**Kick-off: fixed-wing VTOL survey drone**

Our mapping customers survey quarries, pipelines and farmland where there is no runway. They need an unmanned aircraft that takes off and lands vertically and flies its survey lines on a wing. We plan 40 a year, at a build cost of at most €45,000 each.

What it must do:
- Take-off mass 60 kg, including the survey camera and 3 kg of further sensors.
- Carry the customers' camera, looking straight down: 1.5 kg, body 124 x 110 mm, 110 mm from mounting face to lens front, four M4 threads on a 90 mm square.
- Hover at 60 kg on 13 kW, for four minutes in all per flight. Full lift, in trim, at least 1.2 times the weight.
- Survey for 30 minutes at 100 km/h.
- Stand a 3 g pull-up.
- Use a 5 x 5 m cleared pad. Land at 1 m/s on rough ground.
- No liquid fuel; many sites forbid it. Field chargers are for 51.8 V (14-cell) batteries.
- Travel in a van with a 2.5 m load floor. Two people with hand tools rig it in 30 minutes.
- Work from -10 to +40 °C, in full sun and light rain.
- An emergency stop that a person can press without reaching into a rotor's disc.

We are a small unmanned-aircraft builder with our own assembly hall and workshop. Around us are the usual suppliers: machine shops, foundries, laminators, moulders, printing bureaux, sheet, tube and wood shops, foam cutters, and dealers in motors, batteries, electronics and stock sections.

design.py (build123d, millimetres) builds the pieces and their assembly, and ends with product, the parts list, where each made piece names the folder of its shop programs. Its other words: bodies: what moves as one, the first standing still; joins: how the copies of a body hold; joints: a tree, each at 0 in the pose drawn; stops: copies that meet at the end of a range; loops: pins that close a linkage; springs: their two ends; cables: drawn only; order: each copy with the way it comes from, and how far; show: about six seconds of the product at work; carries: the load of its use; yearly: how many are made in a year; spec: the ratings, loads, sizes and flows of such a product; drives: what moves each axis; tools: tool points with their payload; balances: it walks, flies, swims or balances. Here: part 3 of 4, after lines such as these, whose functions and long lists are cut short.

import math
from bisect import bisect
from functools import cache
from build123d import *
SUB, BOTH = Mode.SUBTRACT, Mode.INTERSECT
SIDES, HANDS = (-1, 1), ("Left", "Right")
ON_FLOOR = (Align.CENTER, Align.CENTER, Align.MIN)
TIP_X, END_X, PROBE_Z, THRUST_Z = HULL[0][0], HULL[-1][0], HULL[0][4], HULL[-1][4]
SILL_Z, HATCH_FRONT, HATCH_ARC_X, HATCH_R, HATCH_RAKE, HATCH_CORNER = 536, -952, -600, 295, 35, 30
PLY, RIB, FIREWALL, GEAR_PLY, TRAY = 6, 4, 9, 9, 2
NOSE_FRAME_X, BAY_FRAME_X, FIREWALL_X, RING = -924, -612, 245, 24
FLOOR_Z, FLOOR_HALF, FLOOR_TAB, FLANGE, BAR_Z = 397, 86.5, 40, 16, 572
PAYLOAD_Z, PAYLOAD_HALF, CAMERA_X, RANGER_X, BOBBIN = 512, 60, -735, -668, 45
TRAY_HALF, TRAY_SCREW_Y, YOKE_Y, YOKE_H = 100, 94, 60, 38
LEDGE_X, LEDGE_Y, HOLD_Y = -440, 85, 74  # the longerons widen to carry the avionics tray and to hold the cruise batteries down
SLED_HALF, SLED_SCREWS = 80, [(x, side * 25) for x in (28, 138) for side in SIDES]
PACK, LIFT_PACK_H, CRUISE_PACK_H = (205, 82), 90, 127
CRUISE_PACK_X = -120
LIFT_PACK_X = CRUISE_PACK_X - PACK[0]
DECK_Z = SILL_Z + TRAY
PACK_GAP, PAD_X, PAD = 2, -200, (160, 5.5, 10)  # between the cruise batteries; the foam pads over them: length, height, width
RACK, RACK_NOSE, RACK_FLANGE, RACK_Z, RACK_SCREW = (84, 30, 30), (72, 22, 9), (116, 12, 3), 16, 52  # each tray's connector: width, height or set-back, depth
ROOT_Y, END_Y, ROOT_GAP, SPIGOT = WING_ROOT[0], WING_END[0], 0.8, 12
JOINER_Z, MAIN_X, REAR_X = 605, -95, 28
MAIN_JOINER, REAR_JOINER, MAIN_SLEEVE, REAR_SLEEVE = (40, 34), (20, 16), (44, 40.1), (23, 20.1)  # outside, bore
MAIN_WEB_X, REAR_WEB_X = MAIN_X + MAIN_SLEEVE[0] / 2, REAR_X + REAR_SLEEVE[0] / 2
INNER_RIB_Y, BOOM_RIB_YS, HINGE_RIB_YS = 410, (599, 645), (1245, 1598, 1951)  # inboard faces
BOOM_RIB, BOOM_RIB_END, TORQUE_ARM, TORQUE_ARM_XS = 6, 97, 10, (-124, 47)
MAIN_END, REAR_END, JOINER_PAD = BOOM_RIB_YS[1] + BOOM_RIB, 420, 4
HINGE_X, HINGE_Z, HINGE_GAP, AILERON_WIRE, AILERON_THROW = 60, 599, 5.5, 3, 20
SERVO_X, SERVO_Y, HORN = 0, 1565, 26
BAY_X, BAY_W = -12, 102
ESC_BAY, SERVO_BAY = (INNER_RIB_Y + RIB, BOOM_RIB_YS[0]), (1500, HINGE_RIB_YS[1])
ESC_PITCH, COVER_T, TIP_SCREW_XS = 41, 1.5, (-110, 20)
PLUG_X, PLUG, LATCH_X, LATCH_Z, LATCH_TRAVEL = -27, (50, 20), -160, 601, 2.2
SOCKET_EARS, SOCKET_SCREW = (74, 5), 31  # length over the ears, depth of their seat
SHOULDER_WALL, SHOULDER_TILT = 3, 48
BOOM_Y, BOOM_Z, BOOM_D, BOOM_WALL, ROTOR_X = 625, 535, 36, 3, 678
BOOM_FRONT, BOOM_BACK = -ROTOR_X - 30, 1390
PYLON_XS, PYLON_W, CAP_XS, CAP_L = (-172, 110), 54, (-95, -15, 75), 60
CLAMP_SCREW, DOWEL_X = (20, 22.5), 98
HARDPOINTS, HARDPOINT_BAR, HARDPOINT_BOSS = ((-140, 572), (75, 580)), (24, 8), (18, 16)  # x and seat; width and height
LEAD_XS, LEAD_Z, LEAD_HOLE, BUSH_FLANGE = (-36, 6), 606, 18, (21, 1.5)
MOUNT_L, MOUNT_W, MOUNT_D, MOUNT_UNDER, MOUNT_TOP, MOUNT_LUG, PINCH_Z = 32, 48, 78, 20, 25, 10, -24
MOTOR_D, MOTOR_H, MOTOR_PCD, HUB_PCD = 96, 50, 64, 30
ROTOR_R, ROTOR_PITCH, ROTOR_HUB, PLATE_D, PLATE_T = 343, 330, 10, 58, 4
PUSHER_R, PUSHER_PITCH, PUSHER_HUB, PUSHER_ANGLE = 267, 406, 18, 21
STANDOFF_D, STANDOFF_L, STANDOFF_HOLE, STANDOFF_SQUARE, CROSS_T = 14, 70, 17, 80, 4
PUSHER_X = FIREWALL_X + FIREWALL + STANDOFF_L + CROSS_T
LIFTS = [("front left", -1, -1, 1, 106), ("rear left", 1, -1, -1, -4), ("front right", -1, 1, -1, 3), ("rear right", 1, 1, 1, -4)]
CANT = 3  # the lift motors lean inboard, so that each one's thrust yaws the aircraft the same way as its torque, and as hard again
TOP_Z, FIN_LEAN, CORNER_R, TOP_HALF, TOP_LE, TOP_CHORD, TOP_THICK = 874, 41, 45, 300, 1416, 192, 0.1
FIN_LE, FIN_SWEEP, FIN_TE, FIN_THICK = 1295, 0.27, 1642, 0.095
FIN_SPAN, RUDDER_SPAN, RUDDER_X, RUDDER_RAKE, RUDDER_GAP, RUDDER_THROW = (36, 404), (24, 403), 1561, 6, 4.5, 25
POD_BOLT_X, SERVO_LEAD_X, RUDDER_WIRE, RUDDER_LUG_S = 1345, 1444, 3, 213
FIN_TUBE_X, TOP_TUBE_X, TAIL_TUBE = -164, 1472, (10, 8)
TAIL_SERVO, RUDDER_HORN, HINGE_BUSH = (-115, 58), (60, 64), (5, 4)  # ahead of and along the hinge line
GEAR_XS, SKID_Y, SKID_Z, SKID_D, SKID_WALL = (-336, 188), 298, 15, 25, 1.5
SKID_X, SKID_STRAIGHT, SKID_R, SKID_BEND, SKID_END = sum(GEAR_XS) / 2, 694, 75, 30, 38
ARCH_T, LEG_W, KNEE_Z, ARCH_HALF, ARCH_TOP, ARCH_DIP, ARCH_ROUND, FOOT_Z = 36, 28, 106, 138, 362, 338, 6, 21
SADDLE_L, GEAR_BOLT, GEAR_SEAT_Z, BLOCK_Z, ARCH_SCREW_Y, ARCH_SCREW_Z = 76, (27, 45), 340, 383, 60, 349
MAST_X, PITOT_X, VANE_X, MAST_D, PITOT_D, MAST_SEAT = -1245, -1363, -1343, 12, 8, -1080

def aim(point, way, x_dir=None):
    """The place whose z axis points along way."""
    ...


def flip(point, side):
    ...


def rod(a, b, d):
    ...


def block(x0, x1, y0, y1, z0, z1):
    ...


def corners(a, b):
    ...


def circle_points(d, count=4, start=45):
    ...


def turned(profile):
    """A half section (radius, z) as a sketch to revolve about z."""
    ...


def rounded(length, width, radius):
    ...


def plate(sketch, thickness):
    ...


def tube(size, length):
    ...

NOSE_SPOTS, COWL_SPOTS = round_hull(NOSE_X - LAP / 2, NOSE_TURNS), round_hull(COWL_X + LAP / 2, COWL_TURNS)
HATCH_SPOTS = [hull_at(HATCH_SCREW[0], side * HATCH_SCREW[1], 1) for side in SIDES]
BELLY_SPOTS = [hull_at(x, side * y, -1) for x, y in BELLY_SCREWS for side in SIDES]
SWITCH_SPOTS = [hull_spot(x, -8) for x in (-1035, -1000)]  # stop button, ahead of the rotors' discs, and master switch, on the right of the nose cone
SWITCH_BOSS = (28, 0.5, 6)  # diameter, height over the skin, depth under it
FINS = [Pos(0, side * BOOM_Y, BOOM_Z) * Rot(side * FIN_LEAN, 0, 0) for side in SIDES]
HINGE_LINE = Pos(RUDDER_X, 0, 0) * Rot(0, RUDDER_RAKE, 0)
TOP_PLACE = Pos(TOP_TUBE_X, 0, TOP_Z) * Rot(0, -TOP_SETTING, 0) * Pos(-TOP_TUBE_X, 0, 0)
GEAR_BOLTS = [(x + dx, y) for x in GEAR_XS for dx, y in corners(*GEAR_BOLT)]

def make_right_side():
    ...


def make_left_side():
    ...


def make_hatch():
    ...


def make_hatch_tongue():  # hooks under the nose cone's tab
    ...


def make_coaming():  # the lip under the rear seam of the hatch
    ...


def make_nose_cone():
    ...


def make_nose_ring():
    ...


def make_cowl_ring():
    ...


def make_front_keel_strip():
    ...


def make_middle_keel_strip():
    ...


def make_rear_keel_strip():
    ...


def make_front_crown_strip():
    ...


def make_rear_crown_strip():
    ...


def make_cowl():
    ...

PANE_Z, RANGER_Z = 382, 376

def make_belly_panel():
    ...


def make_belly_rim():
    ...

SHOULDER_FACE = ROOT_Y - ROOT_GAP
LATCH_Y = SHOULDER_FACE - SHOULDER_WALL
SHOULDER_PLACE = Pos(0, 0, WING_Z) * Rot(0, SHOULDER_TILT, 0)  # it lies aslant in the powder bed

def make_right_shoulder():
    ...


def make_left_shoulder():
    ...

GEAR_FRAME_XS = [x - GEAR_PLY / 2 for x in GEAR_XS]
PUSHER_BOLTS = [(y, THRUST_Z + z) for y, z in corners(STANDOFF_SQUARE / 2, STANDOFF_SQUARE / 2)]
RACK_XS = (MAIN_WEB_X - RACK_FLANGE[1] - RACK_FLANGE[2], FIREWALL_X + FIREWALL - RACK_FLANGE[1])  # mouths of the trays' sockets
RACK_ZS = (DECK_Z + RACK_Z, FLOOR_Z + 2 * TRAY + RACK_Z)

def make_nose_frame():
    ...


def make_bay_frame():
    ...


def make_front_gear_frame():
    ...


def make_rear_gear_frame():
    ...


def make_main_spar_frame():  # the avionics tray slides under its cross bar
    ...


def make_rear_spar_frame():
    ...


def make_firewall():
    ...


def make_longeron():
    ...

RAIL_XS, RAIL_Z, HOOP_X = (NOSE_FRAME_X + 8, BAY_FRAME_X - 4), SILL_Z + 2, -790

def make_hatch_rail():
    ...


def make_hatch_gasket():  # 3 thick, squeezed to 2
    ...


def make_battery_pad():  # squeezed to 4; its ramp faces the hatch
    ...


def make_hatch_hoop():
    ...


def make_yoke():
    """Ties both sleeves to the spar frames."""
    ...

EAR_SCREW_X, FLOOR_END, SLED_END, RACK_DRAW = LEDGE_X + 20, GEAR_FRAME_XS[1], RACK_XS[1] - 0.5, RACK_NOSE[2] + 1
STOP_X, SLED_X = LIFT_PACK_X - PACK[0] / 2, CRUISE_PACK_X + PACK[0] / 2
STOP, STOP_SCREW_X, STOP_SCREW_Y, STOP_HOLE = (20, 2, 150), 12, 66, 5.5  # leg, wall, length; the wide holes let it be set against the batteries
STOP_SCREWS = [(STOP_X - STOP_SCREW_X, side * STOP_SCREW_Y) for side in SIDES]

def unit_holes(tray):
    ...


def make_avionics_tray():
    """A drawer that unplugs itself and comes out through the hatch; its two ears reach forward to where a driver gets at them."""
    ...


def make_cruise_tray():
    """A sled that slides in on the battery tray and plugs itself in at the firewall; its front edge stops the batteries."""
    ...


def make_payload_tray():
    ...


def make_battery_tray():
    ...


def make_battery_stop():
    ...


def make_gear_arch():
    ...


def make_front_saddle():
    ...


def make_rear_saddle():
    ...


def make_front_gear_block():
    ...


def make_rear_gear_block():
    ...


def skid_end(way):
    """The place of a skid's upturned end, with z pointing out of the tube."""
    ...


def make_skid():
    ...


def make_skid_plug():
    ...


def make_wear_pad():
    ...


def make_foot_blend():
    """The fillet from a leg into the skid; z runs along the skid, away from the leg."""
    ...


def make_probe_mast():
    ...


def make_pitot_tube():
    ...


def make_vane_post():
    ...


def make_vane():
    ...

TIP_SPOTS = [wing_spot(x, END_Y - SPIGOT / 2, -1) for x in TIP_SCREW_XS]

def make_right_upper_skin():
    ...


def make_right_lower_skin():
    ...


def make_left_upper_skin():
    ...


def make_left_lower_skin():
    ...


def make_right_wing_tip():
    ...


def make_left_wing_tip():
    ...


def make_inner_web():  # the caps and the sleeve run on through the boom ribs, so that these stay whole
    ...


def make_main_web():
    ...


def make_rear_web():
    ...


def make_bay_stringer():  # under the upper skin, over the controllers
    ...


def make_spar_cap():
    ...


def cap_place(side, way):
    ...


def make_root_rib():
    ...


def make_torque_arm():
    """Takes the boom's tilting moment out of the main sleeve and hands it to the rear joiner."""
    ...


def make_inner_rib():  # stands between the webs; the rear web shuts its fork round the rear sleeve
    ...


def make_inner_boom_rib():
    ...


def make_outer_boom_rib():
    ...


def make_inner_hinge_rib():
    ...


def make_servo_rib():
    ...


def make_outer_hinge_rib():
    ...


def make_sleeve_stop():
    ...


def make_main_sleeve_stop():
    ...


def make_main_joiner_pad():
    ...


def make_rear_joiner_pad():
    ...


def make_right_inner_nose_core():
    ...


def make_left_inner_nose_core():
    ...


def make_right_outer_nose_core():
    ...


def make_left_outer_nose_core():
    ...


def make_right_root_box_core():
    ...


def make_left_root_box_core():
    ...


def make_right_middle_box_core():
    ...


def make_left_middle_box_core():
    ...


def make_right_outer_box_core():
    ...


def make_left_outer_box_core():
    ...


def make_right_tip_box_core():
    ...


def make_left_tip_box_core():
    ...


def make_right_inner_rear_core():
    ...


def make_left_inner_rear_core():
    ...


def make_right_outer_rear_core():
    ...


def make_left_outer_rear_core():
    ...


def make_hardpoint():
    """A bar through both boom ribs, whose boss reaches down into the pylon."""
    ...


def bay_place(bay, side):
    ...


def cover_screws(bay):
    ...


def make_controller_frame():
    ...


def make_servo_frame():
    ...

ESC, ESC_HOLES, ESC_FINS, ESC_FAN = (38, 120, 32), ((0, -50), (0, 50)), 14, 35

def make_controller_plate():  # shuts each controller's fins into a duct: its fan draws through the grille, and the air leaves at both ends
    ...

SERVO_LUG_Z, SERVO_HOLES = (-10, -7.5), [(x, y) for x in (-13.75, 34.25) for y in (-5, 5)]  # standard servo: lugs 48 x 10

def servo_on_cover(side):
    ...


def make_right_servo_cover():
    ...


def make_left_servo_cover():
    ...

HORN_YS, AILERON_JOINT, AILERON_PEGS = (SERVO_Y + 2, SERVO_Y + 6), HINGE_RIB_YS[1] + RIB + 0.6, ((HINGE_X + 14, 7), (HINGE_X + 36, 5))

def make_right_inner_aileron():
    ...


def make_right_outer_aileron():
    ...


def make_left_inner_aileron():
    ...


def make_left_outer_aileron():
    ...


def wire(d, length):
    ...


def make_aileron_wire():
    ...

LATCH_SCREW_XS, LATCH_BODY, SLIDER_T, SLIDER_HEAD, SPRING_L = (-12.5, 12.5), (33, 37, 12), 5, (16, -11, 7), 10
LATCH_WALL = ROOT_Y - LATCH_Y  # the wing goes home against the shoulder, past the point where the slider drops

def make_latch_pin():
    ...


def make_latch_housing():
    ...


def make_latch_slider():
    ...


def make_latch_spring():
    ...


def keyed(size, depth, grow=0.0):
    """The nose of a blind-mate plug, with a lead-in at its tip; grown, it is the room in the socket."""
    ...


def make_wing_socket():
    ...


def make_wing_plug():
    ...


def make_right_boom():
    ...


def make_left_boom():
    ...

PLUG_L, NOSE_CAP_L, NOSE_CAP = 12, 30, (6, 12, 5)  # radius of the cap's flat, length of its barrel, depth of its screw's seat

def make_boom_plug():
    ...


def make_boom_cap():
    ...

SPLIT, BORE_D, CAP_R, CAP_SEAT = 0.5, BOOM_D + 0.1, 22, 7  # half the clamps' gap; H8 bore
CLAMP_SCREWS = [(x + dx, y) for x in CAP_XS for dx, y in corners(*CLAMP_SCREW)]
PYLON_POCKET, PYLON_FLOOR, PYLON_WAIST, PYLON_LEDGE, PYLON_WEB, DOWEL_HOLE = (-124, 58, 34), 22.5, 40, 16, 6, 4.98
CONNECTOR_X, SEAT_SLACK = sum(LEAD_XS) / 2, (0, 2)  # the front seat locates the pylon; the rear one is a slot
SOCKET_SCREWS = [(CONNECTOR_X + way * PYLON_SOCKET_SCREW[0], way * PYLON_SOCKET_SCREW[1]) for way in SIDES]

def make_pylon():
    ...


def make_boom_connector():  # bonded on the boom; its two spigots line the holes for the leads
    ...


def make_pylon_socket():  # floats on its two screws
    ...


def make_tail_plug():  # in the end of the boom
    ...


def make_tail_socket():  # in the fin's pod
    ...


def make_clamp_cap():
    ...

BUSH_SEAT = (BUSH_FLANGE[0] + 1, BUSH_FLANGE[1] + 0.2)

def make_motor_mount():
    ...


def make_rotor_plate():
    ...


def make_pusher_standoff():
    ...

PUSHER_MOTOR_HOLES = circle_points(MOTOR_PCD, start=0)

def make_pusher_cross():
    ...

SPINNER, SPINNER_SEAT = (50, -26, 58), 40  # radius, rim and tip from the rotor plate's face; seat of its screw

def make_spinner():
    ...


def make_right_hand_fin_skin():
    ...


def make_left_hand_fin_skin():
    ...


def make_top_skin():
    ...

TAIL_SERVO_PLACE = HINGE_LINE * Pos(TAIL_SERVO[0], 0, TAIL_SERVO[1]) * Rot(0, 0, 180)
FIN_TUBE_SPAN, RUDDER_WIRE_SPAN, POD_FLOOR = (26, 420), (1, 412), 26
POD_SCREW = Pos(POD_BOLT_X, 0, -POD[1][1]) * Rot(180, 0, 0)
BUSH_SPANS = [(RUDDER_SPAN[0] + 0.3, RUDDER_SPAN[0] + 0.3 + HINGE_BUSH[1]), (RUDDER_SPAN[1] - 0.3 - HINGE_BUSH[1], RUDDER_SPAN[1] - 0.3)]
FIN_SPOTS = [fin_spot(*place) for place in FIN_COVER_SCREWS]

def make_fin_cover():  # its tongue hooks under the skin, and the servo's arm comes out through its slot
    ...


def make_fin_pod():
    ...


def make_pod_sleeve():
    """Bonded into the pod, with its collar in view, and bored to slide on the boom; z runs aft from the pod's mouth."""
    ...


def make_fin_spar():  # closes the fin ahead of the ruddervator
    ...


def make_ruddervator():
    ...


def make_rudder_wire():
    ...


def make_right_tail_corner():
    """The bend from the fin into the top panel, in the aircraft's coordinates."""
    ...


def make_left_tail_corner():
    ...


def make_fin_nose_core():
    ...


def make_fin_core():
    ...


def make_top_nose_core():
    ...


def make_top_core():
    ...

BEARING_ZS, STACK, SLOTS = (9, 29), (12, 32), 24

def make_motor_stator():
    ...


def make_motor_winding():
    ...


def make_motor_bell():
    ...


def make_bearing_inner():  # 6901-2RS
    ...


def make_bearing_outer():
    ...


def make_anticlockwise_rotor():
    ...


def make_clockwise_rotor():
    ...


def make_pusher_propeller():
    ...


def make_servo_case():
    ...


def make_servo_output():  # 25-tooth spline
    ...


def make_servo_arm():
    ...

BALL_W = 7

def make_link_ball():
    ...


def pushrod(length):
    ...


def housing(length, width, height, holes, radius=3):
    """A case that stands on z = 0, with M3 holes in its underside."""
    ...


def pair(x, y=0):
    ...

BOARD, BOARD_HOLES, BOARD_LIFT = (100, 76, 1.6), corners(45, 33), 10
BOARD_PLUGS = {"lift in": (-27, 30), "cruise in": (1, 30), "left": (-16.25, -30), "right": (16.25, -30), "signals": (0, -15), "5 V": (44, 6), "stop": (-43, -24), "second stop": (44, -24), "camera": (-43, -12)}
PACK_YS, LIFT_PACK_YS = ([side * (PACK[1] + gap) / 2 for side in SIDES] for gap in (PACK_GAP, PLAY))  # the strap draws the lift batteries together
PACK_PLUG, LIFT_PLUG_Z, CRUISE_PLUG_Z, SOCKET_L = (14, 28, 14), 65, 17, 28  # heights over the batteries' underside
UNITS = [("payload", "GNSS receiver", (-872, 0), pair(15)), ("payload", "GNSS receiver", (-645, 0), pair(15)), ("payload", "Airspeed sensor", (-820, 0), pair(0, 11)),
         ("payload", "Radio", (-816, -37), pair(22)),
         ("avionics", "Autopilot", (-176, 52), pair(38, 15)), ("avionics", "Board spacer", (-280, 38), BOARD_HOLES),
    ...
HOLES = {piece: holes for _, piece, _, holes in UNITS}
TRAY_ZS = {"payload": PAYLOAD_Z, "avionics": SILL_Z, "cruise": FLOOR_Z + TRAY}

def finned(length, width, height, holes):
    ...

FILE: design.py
def make_lift_controller():
    """A sealed case on a heat sink, with a fan among its fins."""
    with BuildPart() as unit:
        add(housing(*ESC, ()))
        chamfer(unit.edges().group_by(Axis.Z)[-1], 2)
        with BuildSketch():
            with GridLocations(3, 0, 12, 1):
                Rectangle(2, ESC[1])
            Circle(ESC_FAN / 2)
            Circle(7, mode=SUB)
            with PolarLocations(11, 9):
                Rectangle(11, 1, rotation=20, mode=SUB)
            with Locations(*ESC_HOLES):
                Circle(4, mode=SUB)
        extrude(amount=ESC_FINS, mode=SUB)
        add([rod((x, y, 0), (x, y, 6), 3) for x, y in ESC_HOLES], mode=SUB)
    return unit.part


def make_cruise_controller():
    return finned(110, 48, 32, HOLES["Cruise controller"])


def make_regulator():
    return finned(62, 34, 18, HOLES["Regulator"])


def make_autopilot():
    with BuildPart() as unit:
        add(housing(92, 44, 16, HOLES["Autopilot"]))
        with Locations((0, 0, 16)):
            Box(38, 38, 16, align=ON_FLOOR)
            with Locations(*corners(38, 11), *corners(27, 11)):  # keyed sockets
                Box(5, 13, 8, mode=SUB)
    return unit.part


def make_radio():
    with BuildPart() as unit:
        add(housing(58, 36, 14, HOLES["Radio"]))
        add([rod((20, 0, 14), (20, 0, 22), 9), rod((20, 0, 22), (20, 0, 84), 6)])
    return unit.part


def make_gnss_receiver():
    with BuildPart() as unit:
        add(housing(54, 54, 18, HOLES["GNSS receiver"], 24))
        fillet(unit.edges().group_by(Axis.Z)[-1], 7)
    return unit.part


def make_airspeed_sensor():
    with BuildPart() as unit:
        add(housing(22, 32, 14, HOLES["Airspeed sensor"]))
        add([rod((0, y, 14), (0, y, 21), 3) for y in (-4, 4)])
    return unit.part


def make_rangefinder():
    with BuildPart() as unit:
        add(housing(20, 40, 22, ()))
        with Locations(*pair(0, 9)):
            Hole(5.5, 3)
    return unit.part


def make_camera():
    with BuildPart() as camera:
        with BuildSketch():
            RectangleRounded(124, 110, 12)
        extrude(amount=-60)
        revolve(turned([(0, -60), (37, -60), (37, -88), (34, -90), (34, -110), (29, -110), (27, -106), (0, -106)]))
        with Locations(*corners(BOBBIN, BOBBIN)):
            Hole(2, 8)
    return camera.part


BOBBIN_H = 12


def make_camera_mount():
    with BuildPart() as bobbin:
        revolve(turned([(0, -6), (2, -6), (2, 0), (7.5, 0), (6, BOBBIN_H / 2), (7.5, BOBBIN_H), (2, BOBBIN_H), (2, BOBBIN_H - 7), (0, BOBBIN_H - 7)]))
    return bobbin.part


def make_camera_window():
    return wire(84, 2)


def studs(xs, z, y=0):
    return [part for x in xs for part in (rod((x, y, z), (x, y, z + 4), 13), rod((x, y, z + 4), (x, y, z + 10), 6))]


def make_contactor():
    with BuildPart() as unit:
        add(housing(54, 54, 46, HOLES["Lift contactor"], 22))
        add(studs((-14, 14), 46))
    return unit.part


def make_fuse():
    with BuildPart() as unit:
        add(housing(78, 26, 14, HOLES["Lift fuse"]))
        add([block(-14, 14, -9, 9, 14, 24), *studs((-25, 25), 14)])
    return unit.part


def make_power_module():
    with BuildPart() as unit:
        add(housing(52, 22, 14, HOLES["Lift power module"]))
        add([block(-7, 7, -9, 9, 14, 22), *studs((-15, 15), 14)])
    return unit.part


def make_tray_plug():
    width, height, depth = RACK
    with BuildPart() as plug:
        add(housing(depth, width, RACK_Z + height / 2, HOLES["Tray plug"]))
        add(aim((depth / 2, 0, RACK_Z), (1, 0, 0), (0, 1, 0)) * keyed(RACK_NOSE[:2], RACK_NOSE[2]))
    return plug.part


def make_tray_socket():  # floats on its two screws
    length, back, thick = RACK_FLANGE
    with BuildPart() as socket:
        extrude(rounded(*RACK[:2], 3), amount=RACK[2])
        with BuildSketch(Plane.XY.offset(back)):
            RectangleRounded(length, RACK[1], 3)
            with Locations(*pair(RACK_SCREW)):
                Circle(2, mode=SUB)
        extrude(amount=thick)
        add(keyed(RACK_NOSE[:2], RACK_NOSE[2], 0.3), mode=SUB)
    return socket.part


def make_precharge_resistor():
    with BuildPart() as unit:
        add(housing(50, 16, 16, HOLES["Precharge resistor"], 1))
        add(rod((-32, 0, 9), (32, 0, 9), 3))
    return unit.part


def make_precharge_diode():
    with BuildPart() as unit:
        add(housing(26, 12, 10, HOLES["Precharge diode"], 1))
        add([rod((x, 0, 10), (x, 0, 13), 3) for x, _ in pair(8)])
    return unit.part


def make_key_fuse():  # a mini blade fuse stands in its holder, between the two leads
    with BuildPart() as unit:
        add(housing(20, 14, 12, HOLES["Key fuse"], 2))
        add(block(-2, 2, -5.5, 5.5, 12, 20))
    return unit.part


def make_stop_switch():
    with BuildPart() as switch:
        revolve(turned([(0, -32), (9.5, -32), (9.5, 0), (12, 0), (11, 2), (7.5, 2), (7.5, 6), (0, 7)]))
    return switch.part


def make_master_switch():
    with BuildPart() as switch:
        revolve(turned([(0, -32), (9.5, -32), (9.5, 0), (12, 0), (11, 3), (0, 3)]))
        add(block(-4, 4, -1, 1, -8, 3), mode=SUB)
    return switch.part


def make_switch_nut():
    with BuildPart() as nut:
        with BuildSketch():
            RegularPolygon(11, 6, major_radius=False)
            Circle(9.5, mode=SUB)
        extrude(amount=3)
    return nut.part


def pack(height, plug_z, grip_x):
    with BuildPart() as battery:
        Box(*PACK, height, align=ON_FLOOR)
        fillet(battery.edges().filter_by(Axis.X), 4)
        extrude(Pos(grip_x, 0, height) * rounded(40, 68, 6), amount=-28, mode=SUB)  # sunk handle
        add(rod((grip_x, -35, height - 6), (grip_x, 35, height - 6), 9))
        with Locations((-(PACK[0] + PACK_PLUG[0]) / 2, 0, plug_z)):  # keyed plug
            Box(*PACK_PLUG)
    return battery.part


def make_lift_battery():
    return pack(LIFT_PACK_H, LIFT_PLUG_Z, 28 - PACK[0] / 2)


def make_cruise_battery():  # its handle is open toward the hatch
    return pack(CRUISE_PACK_H, CRUISE_PLUG_Z, PACK[0] / 2 - 12)


def make_battery_socket():
    depth, width, height = (size + 0.6 for size in PACK_PLUG)
    with BuildPart() as socket:
        add(housing(SOCKET_L, 40, 28, HOLES["Battery socket"], 1))
        mouth = Plane.YZ.offset(-SOCKET_L / 2) * Pos(0, CRUISE_PLUG_Z - TRAY)
        extrude(mouth * rounded(width, height, 0.2), amount=SLED_X + SOCKET_L / 2 + depth, mode=SUB)
        extrude(mouth * rounded(width + 6, height + 6, 3.1), amount=4, taper=36, mode=SUB)
    return socket.part


def make_lift_strap():
    """Webbing drawn tight round the tray and both lift batteries."""
    top, half = LIFT_PACK_H + TRAY, LIFT_PACK_YS[1] + PACK[1] / 2
    right = [(FLOOR_HALF, 0), (FLOOR_HALF, FLANGE + 2), (half, top - 8), (half, top)]
    with BuildSketch() as inside:
        Polygon(*right, *[(-y, z) for y, z in right[::-1]], align=None)
        fillet(inside.vertices().filter_by(lambda v: abs(v.Y - top / 2) > top / 2 - 1), 4)
    with BuildPart() as band:
        with BuildSketch(Plane.YZ):
            offset(inside.sketch, 1.2)
            add(inside.sketch, mode=SUB)
        extrude(amount=12.5, both=True)
    return band.part


def make_board_spacer():
    with BuildPart() as post:
        with BuildSketch():
            RegularPolygon(2.75, 6, major_radius=False)
            Circle(1.5, mode=SUB)
        extrude(amount=BOARD_LIFT)
    return post.part


def make_supply_board():
    with BuildSketch() as board:
        RectangleRounded(*BOARD[:2], 3)
        with Locations(*BOARD_HOLES):
            Circle(1.6, mode=SUB)
    return plate(board.sketch, BOARD[2])


# ---------------------------------------------------------------- standard parts

KEYS = {2: 1.5, 3: 2.5, 4: 3, 5: 4, 6: 5}
BUTTONS = {3: (5.7, 1.65), 4: (7.6, 2.2), 5: (9.5, 2.75), 6: (10.5, 3.3)}
CAPS = {2: 3.8, 3: 5.5, 4: 7, 5: 8.5, 6: 10}


def screw(head, d, length, key, depth, point=False):
    tip = [(0, -length), (0.1 * d, -length), (d / 2, 0.8 * d - length)] if point else [(0, -length), (0.38 * d, -length), (d / 2, 0.12 * d - length)]
    with BuildPart() as part:
        revolve(turned(tip + head + [(0, head[-1][1])]))
        with BuildSketch(Plane.XY.offset(head[-1][1])):
            if point:
                Rectangle(key, key / 4)
                Rectangle(key / 4, key)
            else:
                RegularPolygon(key / 2, 6, major_radius=False)
        extrude(amount=-depth, mode=SUB)
    return part.part


@cache
def cap_screw(d, length):
    r = CAPS[d] / 2
    return screw([(d / 2, 0), (r, 0), (r, 0.9 * d), (0.9 * r, d)], d, length, KEYS[d], 0.55 * d)


@cache
def button_screw(d, length):
    r, h = BUTTONS[d][0] / 2, BUTTONS[d][1]
    return screw([(d / 2, 0), (r, 0), (r, 0.15 * h), (0.9 * r, 0.4 * h), (0.42 * r, h)], d, length, KEYS[d] * 0.65, 0.6 * h)


@cache
def sunk_screw(d, length):
    return screw([(d / 2, -0.62 * d), (1.12 * d, 0)], d, length, KEYS[d] * 0.8, 0.44 * d)


@cache
def tapping_screw(d, length):
    return screw([(d / 2, 0), (0.95 * d, 0), (0.95 * d, 0.48 * d), (0.62 * d, 0.83 * d)], d, length, d, 0.45 * d, True)


@cache
def lock_nut(d):
    flats, nut, height = {3: (5.5, 2.4, 4), 6: (10, 5.2, 7)}[d]
    with BuildPart() as part:
        with BuildSketch():
            RegularPolygon(flats / 2, 6, major_radius=False)
        extrude(amount=nut)
        Cylinder(0.44 * flats, height, align=ON_FLOOR)
        Hole(d / 2)
    return part.part


def make_thumb_screw():
    with BuildPart() as thumb:
        revolve(turned([(0, -8), (1.5, -8), (2, -7.5), (2, 0), (4, 0), (4, 6), (8, 6), (8, 9.5), (0, 9.5)]))
    return thumb.part


def make_grub_screw():
    return screw([(2, 0)], 4, 6, 2, 2.3)


def make_hinge_bush():
    return tube((HINGE_BUSH[0], RUDDER_WIRE + 0.03), HINGE_BUSH[1])


def lead_bush(length):
    """Keeps the leads off the edge of a hole."""
    r, (flange, thick) = LEAD_HOLE / 2 - 0.05, BUSH_FLANGE
    with BuildPart() as bush:
        revolve(turned([(8, -length), (r, -length), (r, 0), (flange / 2, 0), (flange / 2, thick), (8, thick)]))
    return bush.part


def make_motor_lead_bush():
    return lead_bush(8)


def make_rib_bush():
    return lead_bush(BOOM_RIB)


def make_insert():
    with BuildPart() as insert:
        revolve(turned([(2, -8), (2.5, -8), (2.5, 0), (2, 0)]))
    return insert.part


def make_clinch_nut():
    with BuildPart() as nut:
        revolve(turned([(2, -0.9), (2.7, -0.9), (2.7, 0), (3.95, 0), (3.95, 2), (2, 2)]))
    return nut.part


def dowel(d, length):
    with BuildPart() as pin:
        Cylinder(d / 2, length, align=ON_FLOOR)
        chamfer(pin.edges().filter_by(GeomType.CIRCLE), d / 10)
    return pin.part


# ---------------------------------------------------------------- places; in every list the left side comes first

UP, DOWN, AFT, FORE = Vector(0, 0, 1), Vector(0, 0, -1), Vector(1, 0, 0), Vector(-1, 0, 0)
UPSIDE_DOWN = Rot(180, 0, 0)


def on_frame(x):
    return Plane.YZ.offset(x).location


def on_rib(y, thickness=RIB):
    return [Plane.XZ.offset(y).location, Plane.XZ.offset(-y - thickness).location]

def on_web(x):
    return [Plane((x + RIB * (side < 0), 0, 0), (0, side, 0), (side, 0, 0)).location for side in SIDES]


def both_rails(z, thickness):
    return [Pos(0, 0, z + thickness) * UPSIDE_DOWN, Pos(0, 0, z)]


def outward(x, y, z):
    return [aim((x, side * y, z), (0, side, 0), (-side, 0, 0)) for side in SIDES]


def on_skin(spots, depth=0.0):
    return [aim(p - n * depth, n) for p, n in spots]


def on_hinge(s, x=0):
    """The place at station s of a fin, on a line that runs x behind the hinge line."""
    rake = math.radians(RUDDER_RAKE)
    return HINGE_LINE * Pos(x, 0, (s + x * math.sin(rake)) / math.cos(rake))


def within(places, *parts):
    return [place * part for place in places for part in parts]


def unit_places(name, lift=0):
    return [Pos(x, y, TRAY_ZS[tray] + TRAY + lift) for tray, piece, (x, y), _ in UNITS if piece == name]


def unit_feet(name):
    return [place * Pos(*hole) for place in unit_places(name) for hole in HOLES[name]]


UNIT_SCREWS = [(tray, Pos(x, y, TRAY_ZS[tray]) * UPSIDE_DOWN) for tray in TRAY_ZS for x, y in unit_holes(tray)]
TRAY_SCREWS = [Pos(EAR_SCREW_X, side * TRAY_SCREW_Y, DECK_Z) for side in SIDES]
TRAY_SOCKETS = [aim((x, 0, z), AFT, (0, 1, 0)) for x, z in zip(RACK_XS, RACK_ZS)]
RACK_SCREWS = [socket * Pos(side * RACK_SCREW, 0, z) * turn for socket, z, turn in zip(TRAY_SOCKETS, (RACK_FLANGE[1], sum(RACK_FLANGE[1:])), (UPSIDE_DOWN, Pos())) for side in SIDES]
BOBBINS = [Pos(CAMERA_X + x, y, PAYLOAD_Z - BOBBIN_H) for x, y in corners(BOBBIN, BOBBIN)]
SWITCHES, WING_SOCKETS = on_skin(SWITCH_SPOTS, -SWITCH_BOSS[1]), outward(PLUG_X, SHOULDER_FACE, JOINER_Z)
LATCHES = outward(LATCH_X, LATCH_Y, LATCH_Z)
ESC_BAYS, SERVO_BAYS = ([bay_place(bay, side) for side in SIDES] for bay in (ESC_BAY, SERVO_BAY))
CONTROLLERS = within(ESC_BAYS, *[Pos(way * ESC_PITCH / 2, 0) for way in SIDES])
AILERON_SERVOS = [bay * servo_on_cover(side) for bay, side in zip(SERVO_BAYS, SIDES)]
TAIL_SERVOS = within(FINS, TAIL_SERVO_PLACE)
SERVOS = AILERON_SERVOS + TAIL_SERVOS
ARMS = [aim(servo.position, (0, side, 0), DOWN) for servo, side in zip(AILERON_SERVOS, SIDES)] + within(TAIL_SERVOS, Rot(0, 0, -90))
BALL_Y, TAIL_BALL_Z = HORN_YS[1] + BALL_W / 2, RUDDER_HORN[1] + BALL_W / 2
ARM_BALLS = outward(ARMS[1].position.X, BALL_Y, ARMS[1].position.Z - HORN) + within(FINS, HINGE_LINE * Pos(TAIL_SERVO[0], HORN, TAIL_BALL_Z))
HORN_BALLS = outward(HINGE_X, BALL_Y, HINGE_Z - HORN) + within(FINS, HINGE_LINE * Pos(0, HORN, TAIL_BALL_Z))
PUSHRODS = [aim(a.position, (0, 1, 0), b.position - a.position) for a, b in zip(ARM_BALLS[:2], HORN_BALLS)]
RIB_BUSHES = [aim((x, side * y, LEAD_Z), (0, side * way, 0)) for side in SIDES for x, y, way in (*[(x, BOOM_RIB_YS[0], -1) for x in LEAD_XS], (LEAD_XS[0], MAIN_END, 1))]
BOOMS = [Pos(0, side * BOOM_Y, BOOM_Z) for side in SIDES]
LIFT_MOTORS = [Pos(way * ROTOR_X, side * BOOM_Y, BOOM_Z) * Rot(side * CANT, 0, 0) * Pos(0, 0, MOUNT_TOP) for _, way, side, _, _ in LIFTS]
MOUNTS = [motor * Pos(0, 0, -MOUNT_TOP) * Rot(0, 0, 180 * (lift[1] > 0)) for motor, lift in zip(LIFT_MOTORS, LIFTS)]
LIFT_BELLS = [motor * Rot(0, 0, lift[4]) for motor, lift in zip(LIFT_MOTORS, LIFTS)]
PUSHER = aim((PUSHER_X, 0, THRUST_Z), AFT, (0, 1, 0))
PUSHER_MOTOR, PUSHER_BELL = PUSHER * Rot(0, 0, 45), PUSHER * Rot(0, 0, 90 - PUSHER_ANGLE)
BELLS = LIFT_BELLS + [PUSHER_BELL]
HUBS = [bell * Pos(0, 0, MOTOR_H) for bell in BELLS]
PLATES = [hub * Pos(0, 0, height) for hub, height in zip(HUBS, [ROTOR_HUB] * 4 + [PUSHER_HUB])]
BEARINGS = [Pos(0, 0, z) for z in BEARING_ZS]
HUB_SCREWS = [Pos(x, y, PLATE_T) for x, y in circle_points(HUB_PCD)]
ARCHES = [on_frame(x - ARCH_T / 2) for x in GEAR_XS]
SKIDS = [Pos(SKID_X, side * SKID_Y, SKID_Z) for side in SIDES]
FEET = [Pos(x, side * SKID_Y, SKID_Z) for side in SIDES for x in GEAR_XS]
FIN_TUBE_L = 395
TAIL_ENDS = within(FINS, aim((BOOM_BACK, 0, 0), AFT, UP))
WIRE_ENDS = within(FINS, on_hinge(RUDDER_WIRE_SPAN[0]) * UPSIDE_DOWN)
VANE = Pos(VANE_X, 0, PROBE_Z)


def spanwise(x, length, z=JOINER_Z):
    return aim((x, -length / 2, z), (0, 1, 0))


CENTRE_L, MAIN_JOINER_L, REAR_JOINER_L, TOP_TUBE_L = 2 * SHOULDER_FACE, 2 * (MAIN_END - JOINER_PAD), 2 * (REAR_END - JOINER_PAD), 2 * TOP_HALF + 28

if __name__ == "__main__":
    def many(places, piece):
        return [place * piece for place in places]

    assembly = Compound(children=[
        make_left_side(),  # Left side-1
        make_right_side(),  # Right side-1
        make_nose_cone(),  # Nose cone-1
        *many(on_skin(NOSE_SPOTS), tapping_screw(2.2, 6.5)),  # Nose screw
        make_nose_ring(),  # Nose ring-1
        make_cowl(),  # Cowl-1
        make_cowl_ring(),  # Cowl ring-1
        *many(on_skin(COWL_SPOTS), tapping_screw(2.2, 6.5)),  # Cowl screw
        make_hatch(),  # Hatch-1
        make_hatch_tongue(),  # Hatch tongue-1
        *many(both_rails(RAIL_Z, RIB), make_hatch_rail()),  # Hatch rail
        *many(both_rails(SILL_Z, 3), make_hatch_gasket()),  # Hatch gasket
        on_frame(HOOP_X) * make_hatch_hoop(),  # Hatch hoop-1
        *many(on_skin(HATCH_SPOTS), button_screw(4, 10)),  # Hatch screw
        *many(on_skin(HATCH_SPOTS, 2), make_insert()),  # Hatch insert
        make_coaming(),  # Coaming-1
        make_front_keel_strip(),  # Front keel strip-1
        make_middle_keel_strip(),  # Middle keel strip-1
        make_rear_keel_strip(),  # Rear keel strip-1
        make_front_crown_strip(),  # Front crown strip-1
        make_rear_crown_strip(),  # Rear crown strip-1
        make_belly_panel(),  # Belly panel-1
        make_belly_rim(),  # Belly rim-1
        *many(on_skin(BELLY_SPOTS), tapping_screw(2.9, 9.5)),  # Belly screw
        Pos(CAMERA_X, 0, PANE_Z) * make_camera_window(),  # Camera window-1
        Pos(RANGER_X, 0, RANGER_Z) * make_rangefinder(),  # Rangefinder-1
        SHOULDER_PLACE * make_left_shoulder(),  # Left shoulder-1
        SHOULDER_PLACE * make_right_shoulder(),  # Right shoulder-1
        aim((MAST_SEAT, 0, PROBE_Z), FORE) * make_probe_mast(),  # Probe mast-1
        aim((MAST_X, 0, PROBE_Z), FORE) * make_pitot_tube(),  # Pitot tube-1
        VANE * make_vane_post(),  # Vane post-1
        VANE * make_vane(),  # Vane-1
        on_frame(NOSE_FRAME_X) * make_nose_frame(),  # Nose frame-1
        on_frame(BAY_FRAME_X) * make_bay_frame(),  # Bay frame-1
        on_frame(GEAR_FRAME_XS[0]) * make_front_gear_frame(),  # Front gear frame-1
        on_frame(MAIN_WEB_X) * make_main_spar_frame(),  # Main spar frame-1
        on_frame(REAR_WEB_X) * make_rear_spar_frame(),  # Rear spar frame-1
        on_frame(GEAR_FRAME_XS[1]) * make_rear_gear_frame(),  # Rear gear frame-1
        on_frame(FIREWALL_X) * make_firewall(),  # Firewall-1
        *many(both_rails(SILL_Z - PLY, PLY), make_longeron()),  # Longeron
        *many(within([Pos(PAD_X, 0, SILL_Z - PLY)], *on_rib(HOLD_Y, PAD[2])), make_battery_pad()),  # Battery pad
        *many(on_rib(YOKE_Y - RIB / 2), make_yoke()),  # Yoke
        spanwise(MAIN_X, CENTRE_L) * tube(MAIN_SLEEVE, CENTRE_L),  # Main centre sleeve-1
        spanwise(REAR_X, CENTRE_L) * tube(REAR_SLEEVE, CENTRE_L),  # Rear centre sleeve-1
        spanwise(MAIN_X, MAIN_JOINER_L) * tube(MAIN_JOINER, MAIN_JOINER_L),  # Main joiner-1
        spanwise(REAR_X, REAR_JOINER_L) * tube(REAR_JOINER, REAR_JOINER_L),  # Rear joiner-1
        Pos(0, 0, FLOOR_Z) * make_battery_tray(),  # Battery tray-1
        Pos(0, 0, PAYLOAD_Z) * make_payload_tray(),  # Payload tray-1
        Pos(0, 0, SILL_Z) * make_avionics_tray(),  # Avionics tray-1
        Pos(0, 0, FLOOR_Z + TRAY) * make_cruise_tray(),  # Cruise tray-1
        *many([Pos(x, y, FLOOR_Z) * UPSIDE_DOWN for x, y in SLED_SCREWS], button_screw(4, 8)),  # Sled screw
        *many(TRAY_SCREWS, tapping_screw(2.9, 9.5)),  # Tray screw
        *many([place for _, place in UNIT_SCREWS], button_screw(3, 6)),  # Unit screw
        Pos(STOP_X, 0, FLOOR_Z + TRAY) * Rot(0, 0, 180) * make_battery_stop(),  # Battery stop-1
        *many([Pos(x, y, FLOOR_Z) * UPSIDE_DOWN for x, y in STOP_SCREWS] + [Pos(x, y, FLOOR_Z + 2 * TRAY) for x, y in SLED_SCREWS], make_clinch_nut()),  # Clinch nut
        *many([Pos(x, y, FLOOR_Z + TRAY + STOP[1]) for x, y in STOP_SCREWS], make_thumb_screw()),  # Stop screw
        *many([Pos(LIFT_PACK_X, y, FLOOR_Z + TRAY) for y in LIFT_PACK_YS], make_lift_battery()),  # Lift battery
        *many([Pos(CRUISE_PACK_X, y, FLOOR_Z + TRAY) * Rot(0, 0, 180) for y in PACK_YS], make_cruise_battery()),  # Cruise battery
        Pos(LIFT_PACK_X - 40, 0, FLOOR_Z) * make_lift_strap(),  # Lift strap-1
        *many(unit_places("Battery socket"), make_battery_socket()),  # Battery socket
        Pos(CAMERA_X, 0, PAYLOAD_Z - BOBBIN_H) * make_camera(),  # Camera-1
        *many(BOBBINS, make_camera_mount()),  # Camera mount
        *many(within(BOBBINS, Pos(0, 0, BOBBIN_H + TRAY)), button_screw(4, 8)),  # Camera screw
        *many(unit_places("GNSS receiver"), make_gnss_receiver()),  # GNSS receiver
        *many(unit_places("Airspeed sensor"), make_airspeed_sensor()),  # Airspeed sensor
        *many(unit_places("Autopilot"), make_autopilot()),  # Autopilot
        *many(unit_feet("Board spacer"), make_board_spacer()),  # Board spacer
        *many(unit_places("Board spacer", BOARD_LIFT), make_supply_board()),  # Supply board
        *many(within(unit_feet("Board spacer"), Pos(0, 0, BOARD_LIFT + BOARD[2])), button_screw(3, 6)),  # Board screw
        *many(unit_places("Lift fuse"), make_fuse()),  # Lift fuse
        *many(unit_places("Cruise fuse"), make_fuse()),  # Cruise fuse
        *many(unit_places("Lift power module"), make_power_module()),  # Lift power module
        *many(unit_places("Cruise power module"), make_power_module()),  # Cruise power module
        *many(unit_places("Lift contactor"), make_contactor()),  # Lift contactor
        *many(unit_places("Cruise contactor"), make_contactor()),  # Cruise contactor
        *many(unit_places("Precharge resistor"), make_precharge_resistor()),  # Precharge resistor
        *many(unit_places("Precharge diode"), make_precharge_diode()),  # Precharge diode
        *many(unit_places("Key fuse"), make_key_fuse()),  # Key fuse
        *many(unit_places("Regulator"), make_regulator()),  # Regulator
        *many(unit_places("Radio"), make_radio()),  # Radio
        *many(unit_places("Cruise controller"), make_cruise_controller()),  # Cruise controller
        *many(unit_places("Tray plug"), make_tray_plug()),  # Tray plug
        *many(TRAY_SOCKETS, make_tray_socket()),  # Tray socket
        *many(RACK_SCREWS, tapping_screw(2.9, 9.5)),  # Tray socket screw
        SWITCHES[0] * make_stop_switch(),  # Stop switch-1
        SWITCHES[1] * make_master_switch(),  # Master switch-1
        *many(on_skin(SWITCH_SPOTS, SWITCH_BOSS[2] + 3), make_switch_nut()),  # Switch nut
        *many(LATCHES, make_latch_housing()),  # Latch housing
        *many(within(LATCHES, Pos(0, 0, -SLIDER_T - 0.1)), make_latch_slider()),  # Latch slider
        *many(within(LATCHES, aim((0, SLIDER_HEAD[2], -SLIDER_T / 2 - 0.1), (0, 1, 0))), make_latch_spring()),  # Latch spring
        *many(within(LATCHES, *[Pos(x, 0, SHOULDER_WALL) for x in LATCH_SCREW_XS]), sunk_screw(3, 12)),  # Latch screw
        *many(LATCHES, make_latch_pin()),  # Latch pin
        *many(within(LATCHES, Pos(0, 0, LATCH_WALL + PLY)), tube((12, 6.4), 1.6)),  # Latch washer
        *many(within(LATCHES, Pos(0, 0, LATCH_WALL + PLY + 1.6)), lock_nut(6)),  # Latch nut
        *many(WING_SOCKETS, make_wing_socket()),  # Wing socket
        *many(within(WING_SOCKETS, *[Pos(x, y, 2 - SOCKET_EARS[1]) for x, y in pair(SOCKET_SCREW)]), tapping_screw(2.9, 9.5)),  # Wing socket screw
        *many(outward(PLUG_X, ROOT_Y, JOINER_Z), make_wing_plug()),  # Wing plug
        make_left_upper_skin(),  # Left upper skin-1
        make_right_upper_skin(),  # Right upper skin-1
        make_left_lower_skin(),  # Left lower skin-1
        make_right_lower_skin(),  # Right lower skin-1
        make_left_wing_tip(),  # Left wing tip-1
        make_right_wing_tip(),  # Right wing tip-1
        *many(on_skin([(flip(p, side), n) for side in SIDES for p, n in TIP_SPOTS]), tapping_screw(2.2, 6.5)),  # Tip screw
        *many(on_web(MAIN_WEB_X), make_inner_web()),  # Inner web
        *many(on_web(MAIN_WEB_X), make_main_web()),  # Main web
        *many(on_web(REAR_WEB_X), make_rear_web()),  # Rear web
        *many(on_web(BAY_X - RIB / 2), make_bay_stringer()),  # Bay stringer
        *many([cap_place(side, way) for side in SIDES for way in SIDES], make_spar_cap()),  # Spar cap
        *many(on_rib(ROOT_Y, PLY), make_root_rib()),  # Root rib
        *many(on_rib(ROOT_Y + PLY, TORQUE_ARM), make_torque_arm()),  # Torque arm
        *many(on_rib(INNER_RIB_Y), make_inner_rib()),  # Inner rib
        *many(on_rib(BOOM_RIB_YS[0], BOOM_RIB), make_inner_boom_rib()),  # Inner boom rib
        *many(on_rib(BOOM_RIB_YS[1], BOOM_RIB), make_outer_boom_rib()),  # Outer boom rib
        *many(RIB_BUSHES, make_rib_bush()),  # Rib bush
        *many(on_rib(HINGE_RIB_YS[0]), make_inner_hinge_rib()),  # Inner hinge rib
        *many(on_rib(HINGE_RIB_YS[1]), make_servo_rib()),  # Servo rib
        *many(on_rib(HINGE_RIB_YS[2]), make_outer_hinge_rib()),  # Outer hinge rib
        make_left_inner_nose_core(),  # Left inner nose core-1
        make_right_inner_nose_core(),  # Right inner nose core-1
        make_left_outer_nose_core(),  # Left outer nose core-1
        make_right_outer_nose_core(),  # Right outer nose core-1
        make_left_root_box_core(),  # Left root box core-1
        make_right_root_box_core(),  # Right root box core-1
        make_left_middle_box_core(),  # Left middle box core-1
        make_right_middle_box_core(),  # Right middle box core-1
        make_left_outer_box_core(),  # Left outer box core-1
        make_right_outer_box_core(),  # Right outer box core-1
        make_left_tip_box_core(),  # Left tip box core-1
        make_right_tip_box_core(),  # Right tip box core-1
        make_left_inner_rear_core(),  # Left inner rear core-1
        make_right_inner_rear_core(),  # Right inner rear core-1
        make_left_outer_rear_core(),  # Left outer rear core-1
        make_right_outer_rear_core(),  # Right outer rear core-1
        *many(outward(MAIN_X, ROOT_Y, JOINER_Z), tube(MAIN_SLEEVE, MAIN_END - ROOT_Y)),  # Main wing sleeve
        *many(outward(REAR_X, ROOT_Y, JOINER_Z), tube(REAR_SLEEVE, REAR_END - ROOT_Y)),  # Rear wing sleeve
        *many(outward(REAR_X, REAR_END, JOINER_Z), make_sleeve_stop()),  # Sleeve stop
        *many(outward(MAIN_X, MAIN_END, JOINER_Z), make_main_sleeve_stop()),  # Main sleeve stop
        *many(outward(MAIN_X, MAIN_END - JOINER_PAD, JOINER_Z), make_main_joiner_pad()),  # Main joiner pad
        *many(outward(REAR_X, REAR_END - JOINER_PAD, JOINER_Z), make_rear_joiner_pad()),  # Rear joiner pad
        *many([Pos(x, side * BOOM_Y, z) for side in SIDES for x, z in HARDPOINTS], make_hardpoint()),  # Hardpoint
        *many(ESC_BAYS, make_controller_frame()),  # Controller frame
        *many(within(ESC_BAYS, Pos(0, 0, -COVER_T)), make_controller_plate()),  # Controller plate
        *many(CONTROLLERS, make_lift_controller()),  # Lift controller
        *many(within(CONTROLLERS, *[Pos(x, y, -COVER_T) * UPSIDE_DOWN for x, y in ESC_HOLES]), button_screw(3, 6)),  # Controller screw
        *many(within(ESC_BAYS, *[Pos(x, y, -COVER_T) * UPSIDE_DOWN for x, y in cover_screws(ESC_BAY)]), tapping_screw(2.9, 9.5)),  # Plate screw
        *many(SERVO_BAYS, make_servo_frame()),  # Servo frame
        SERVO_BAYS[0] * make_left_servo_cover(),  # Left servo cover-1
        SERVO_BAYS[1] * make_right_servo_cover(),  # Right servo cover-1
        *many(within(SERVO_BAYS, *[Pos(x, y, -COVER_T) * UPSIDE_DOWN for x, y in cover_screws(SERVO_BAY)]), tapping_screw(2.9, 9.5)),  # Cover screw
        *many(SERVOS, make_servo_case()),  # Servo case
        *many(SERVOS, make_servo_output()),  # Servo output
        *many(within(SERVOS, *[Pos(x, y, SERVO_LUG_Z[1]) for x, y in SERVO_HOLES]), tapping_screw(2.9, 9.5)),  # Servo screw
        *many(ARMS, make_servo_arm()),  # Servo arm
        *many(within(SERVOS, Pos(0, 0, 6)), button_screw(3, 8)),  # Spline screw, thread lock
        *many(ARM_BALLS + HORN_BALLS, make_link_ball()),  # Link ball
        *many(PUSHRODS, pushrod((HORN_BALLS[1].position - ARM_BALLS[1].position).length)),  # Pushrod
        *many(ARM_BALLS[2:], pushrod(-TAIL_SERVO[0])),  # Tail pushrod
        *many(within(ARM_BALLS, Pos(0, 0, BALL_W / 2)), cap_screw(3, 12)),  # Arm screw, thread lock
        *many(within(HORN_BALLS, Pos(0, 0, BALL_W / 2)), cap_screw(3, 16)),  # Horn screw
        *many(within(HORN_BALLS, Pos(0, 0, HORN_YS[0] - BALL_Y) * UPSIDE_DOWN), lock_nut(3)),  # Horn nut
        make_left_inner_aileron(),  # Left inner aileron-1
        make_right_inner_aileron(),  # Right inner aileron-1
        make_left_outer_aileron(),  # Left outer aileron-1
        make_right_outer_aileron(),  # Right outer aileron-1
        *many(outward(HINGE_X, HINGE_RIB_YS[0], HINGE_Z), make_aileron_wire()),  # Aileron wire
        *many(BOOMS, make_pylon()),  # Pylon
        *many([Pos(x, side * BOOM_Y, z - PYLON_WEB) * UPSIDE_DOWN for side in SIDES for x, z in HARDPOINTS], cap_screw(6, 25)),  # Pylon screw, thread lock
        *many(within(BOOMS, Pos(DOWEL_X, 0, 14)), dowel(5, 16)),  # Boom dowel
        BOOMS[0] * make_left_boom(),  # Left boom-1
        BOOMS[1] * make_right_boom(),  # Right boom-1
        *many(BOOMS, make_boom_connector()),  # Boom connector
        *many(within(BOOMS, Pos(CONNECTOR_X, 0, PYLON_FLOOR)), make_pylon_socket()),  # Pylon socket
        *many(within(BOOMS, *[Pos(x, y, PYLON_FLOOR + 2) for x, y in SOCKET_SCREWS]), button_screw(3, 8)),  # Pylon socket screw, thread lock
        *many(TAIL_ENDS, make_tail_plug()),  # Tail plug
        *many(within(TAIL_ENDS, Pos(0, 0, 0.3)), make_tail_socket()),  # Tail socket
        *many(within(BOOMS, *[Pos(x, 0) for x in CAP_XS]), make_clamp_cap()),  # Clamp cap
        *many(within(BOOMS, *[Pos(x, y, -CAP_SEAT) * UPSIDE_DOWN for x, y in CLAMP_SCREWS]), cap_screw(4, 20)),  # Clamp screw, nylon patch
        *many(within(BOOMS, aim((BOOM_FRONT, 0, 0), AFT)), make_boom_plug()),  # Boom plug
        *many(within(BOOMS, aim((BOOM_FRONT, 0, 0), FORE)), make_boom_cap()),  # Boom cap
        *many(within(BOOMS, aim((BOOM_FRONT - NOSE_CAP_L + NOSE_CAP[2], 0, 0), FORE)), cap_screw(4, 35)),  # Boom cap screw
        *many(MOUNTS, make_motor_mount()),  # Motor mount
        *many(within(LIFT_MOTORS, Pos(0, 0, -BUSH_SEAT[1])), make_motor_lead_bush()),  # Motor lead bush
        *many(within(MOUNTS, *outward(0, MOUNT_W / 2, 0)), button_screw(5, 10)),  # Mount pin screw, thread lock
        *many(within(MOUNTS, outward(0, MOUNT_LUG, PINCH_Z)[1]), cap_screw(4, 20)),  # Pinch screw, thread lock
        *many(within(LIFT_MOTORS, *[Pos(x, y, MOUNT_UNDER - MOUNT_TOP) * UPSIDE_DOWN for x, y in circle_points(MOTOR_PCD)]), cap_screw(5, 12)),  # Motor screw, thread lock
        *many(LIFT_MOTORS, make_motor_stator()),  # Lift motor stator
        *many(LIFT_MOTORS, make_motor_winding()),  # Lift motor winding
        *many(LIFT_BELLS, make_motor_bell()),  # Lift motor bell
        *many(within(LIFT_MOTORS, *BEARINGS), make_bearing_outer()),  # Lift bearing outer ring
        *many(within(LIFT_MOTORS, *BEARINGS), make_bearing_inner()),  # Lift bearing inner ring
        *many([hub for hub, lift in zip(HUBS, LIFTS) if lift[3] > 0], make_anticlockwise_rotor()),  # Anticlockwise rotor
        *many([hub for hub, lift in zip(HUBS, LIFTS) if lift[3] < 0], make_clockwise_rotor()),  # Clockwise rotor
        *many(PLATES, make_rotor_plate()),  # Rotor plate
        *many(within(PLATES[:4], *HUB_SCREWS), button_screw(4, 22)),  # Rotor screw, thread lock
        *many([aim((FIREWALL_X + FIREWALL, y, z), AFT) for y, z in PUSHER_BOLTS], make_pusher_standoff()),  # Pusher standoff
        *many([aim((FIREWALL_X, y, z), FORE) for y, z in PUSHER_BOLTS], tube((12, 6.4), 1.6)),  # Firewall washer
        *many([aim((FIREWALL_X - 1.6, y, z), FORE) for y, z in PUSHER_BOLTS], cap_screw(6, 20)),  # Firewall screw, thread lock
        PUSHER * Pos(0, 0, -CROSS_T) * make_pusher_cross(),  # Pusher cross-1
        *many([aim((PUSHER_X, y, z), AFT) for y, z in PUSHER_BOLTS], button_screw(6, 16)),  # Cross screw, thread lock
        *many([PUSHER * Pos(x, y, -CROSS_T) * UPSIDE_DOWN for x, y in PUSHER_MOTOR_HOLES], button_screw(5, 10)),  # Cruise motor screw, thread lock
        PUSHER_MOTOR * make_motor_stator(),  # Cruise motor stator-1
        PUSHER_MOTOR * make_motor_winding(),  # Cruise motor winding-1
        PUSHER_BELL * make_motor_bell(),  # Cruise motor bell-1
        *many(within([PUSHER], *BEARINGS), make_bearing_outer()),  # Cruise bearing outer ring
        *many(within([PUSHER], *BEARINGS), make_bearing_inner()),  # Cruise bearing inner ring
        HUBS[4] * Pos(0, 0, PUSHER_HUB) * UPSIDE_DOWN * make_pusher_propeller(),  # Pusher propeller-1
        *many(within(PLATES[4:], *HUB_SCREWS), button_screw(4, 30)),  # Propeller screw, thread lock
        PLATES[4] * Pos(0, 0, PLATE_T) * make_spinner(),  # Spinner-1
        PLATES[4] * Pos(0, 0, PLATE_T + SPINNER_SEAT) * cap_screw(4, 45),  # Spinner screw, thread lock-1
        *many(FINS, make_fin_pod()),  # Fin pod
        *many(within(TAIL_ENDS, Pos(0, 0, FIN_LE - BOOM_BACK)), make_pod_sleeve()),  # Pod sleeve
        *many(within(FINS, Pos(POD_BOLT_X, 0, 28)), make_insert()),  # Pod insert
        *many(within(FINS, POD_SCREW), sunk_screw(4, 50)),  # Pod screw
        *many(FINS, make_right_hand_fin_skin()),  # Right-hand fin skin

        *many(FINS, make_left_hand_fin_skin()),  # Left-hand fin skin
        *many(FINS, make_fin_cover()),  # Fin cover
        *many(within(FINS, *on_skin(FIN_SPOTS)), tapping_screw(2.2, 6.5)),  # Fin cover screw
        *many(FINS, make_fin_spar()),  # Fin spar
        *many(within(FINS, on_hinge(FIN_TUBE_SPAN[0], FIN_TUBE_X)), tube(TAIL_TUBE, FIN_TUBE_L)),  # Fin tube
        *many(FINS, make_ruddervator()),  # Ruddervator
        *many(within(FINS, on_hinge(BUSH_SPANS[0][1]) * UPSIDE_DOWN, on_hinge(BUSH_SPANS[1][0])), make_hinge_bush()),  # Hinge bush
        *many(within(FINS, on_hinge(RUDDER_WIRE_SPAN[0])), make_rudder_wire()),  # Rudder wire
        *many(within(WIRE_ENDS, Pos(0, 0, 8)), make_insert()),  # Wire insert
        *many(within(WIRE_ENDS, Pos(0, 0, 6.3)), make_grub_screw()),  # Wire screw, thread lock
        *many(within(FINS, Rot(90, 0, 0)), make_fin_nose_core()),  # Fin nose core
        *many(within(FINS, Rot(90, 0, 0)), make_fin_core()),  # Fin core
        make_left_tail_corner(),  # Left tail corner-1
        make_right_tail_corner(),  # Right tail corner-1
        *many([TOP_PLACE, TOP_PLACE * UPSIDE_DOWN], make_top_skin()),  # Top skin
        TOP_PLACE * make_top_nose_core(),  # Top nose core-1
        TOP_PLACE * make_top_core(),  # Top core-1
        spanwise(TOP_TUBE_X, TOP_TUBE_L, TOP_Z) * tube(TAIL_TUBE, TOP_TUBE_L),  # Top tube-1
        *many(ARCHES, make_gear_arch()),  # Gear arch
        make_front_saddle(),  # Front saddle-1
        make_rear_saddle(),  # Rear saddle-1
        make_front_gear_block(),  # Front gear block-1
        make_rear_gear_block(),  # Rear gear block-1
        *many([Pos(x, y, GEAR_SEAT_Z) * UPSIDE_DOWN for x, y in GEAR_BOLTS], button_screw(6, 50)),  # Gear bolt
        *many([Pos(x, y, BLOCK_Z - 5) for x, y in GEAR_BOLTS], lock_nut(6)),  # Gear nut
        *many([Pos(x, side * ARCH_SCREW_Y, ARCH_SCREW_Z) for x in GEAR_XS for side in SIDES], cap_screw(6, 20)),  # Arch screw
        *many(SKIDS, make_skid()),  # Skid
        *many(within(SKIDS, *[skid_end(way) for way in SIDES]), make_skid_plug()),  # Skid plug
        *many(within(FEET, Pos(0, 0, 10.15) * UPSIDE_DOWN), cap_screw(5, 16)),  # Skid screw
        *many(FEET, make_wear_pad()),  # Wear pad
        *many(within(FEET, *[aim((way * ARCH_T / 2, 0, 0), AFT * way, UP) for way in SIDES]), make_foot_blend()),  # Foot blend
    ])


# ---------------------------------------------------------------- cables

RED, BLACK, GREY, BLUE, CLEAR = "red rubber", "black rubber", "grey rubber", "blue rubber", "clear"


def xyz(vector):
    return [round(c, 4) for c in Vector(vector)]


def at(place, *point):
    return (place * Pos(*point)).position


def lead(d, finish, *points, beside=0):
    """A cable along a broken line, with each corner bent to a little over three diameters: its own, or those of a thicker one beside it."""
    points, radius = [Vector(p) for p in points], 3.3 * max(d, beside)
    ways = [(b - a).normalized() for a, b in zip(points, points[1:])]
    through = [(points[0], ways[0])]
    for corner, u, v in zip(points[1:], ways, ways[1:]):
        half = math.radians(u.get_angle(v)) / 2
        back = max(radius * math.tan(half), d)
        crown = corner + (v - u).normalized() * back * math.tan(half / 2)
        through += [(corner - u * back, u), *[(crown, (u + v).normalized())] * (half > 0.4), (corner + v * back, v)]
    return {"d": d, "finish": finish, "through": [["airframe", xyz(p), xyz(way)] for p, way in through + [(points[-1], ways[-1])]]}


MOTOR_LEADS = [(5, BLUE, point) for point in circle_points(6, 3, 0)] + [(2, GREY, circle_points(10, 1, 60)[0])]  # three phases and the Hall sensors' lead, side by side


def on_board(plug, rise):
    """Two points of a cable that stands so high over one of the supply board's plugs."""
    return [at(unit_places("Board spacer", BOARD_LIFT + BOARD[2])[0], *BOARD_PLUGS[plug], z) for z in (rise, 1)]


def on_unit(name, *point, k=0):
    return at(unit_places(name)[k], *point)


def on_diode(k, way, rise):
    """Two points of a lead that comes down on a precharge diode's anode (way -1) or cathode (1)."""
    return [on_unit("Precharge diode", 8 * way, 0, 13 + z, k=k) for z in (rise, 0)]


def on_key_fuse(k, way, rise):
    """The same for a key fuse's inlet (-1) or outlet (1)."""
    return [on_unit("Key fuse", 6 * way, 0, 12 + z, k=k) for z in (rise, 0)]


def tray_plug(k, y, z, ahead):
    """The last two points of a lead into the back of the avionics tray's (0) or the cruise tray's (1) plug."""
    return [on_unit("Tray plug", -RACK[2] / 2 - x, y, RACK_Z + z, k=k) for x in (ahead, 0)]


def tray_socket(k, y, z, behind):
    """The first two points of a lead out of the back of its socket."""
    return [at(TRAY_SOCKETS[k], y, z, RACK[2] + x) for x in (0, behind)]


CONTACT_Y, CONTACT_Z = 12, 7  # plus above and minus below, a pair for each wing
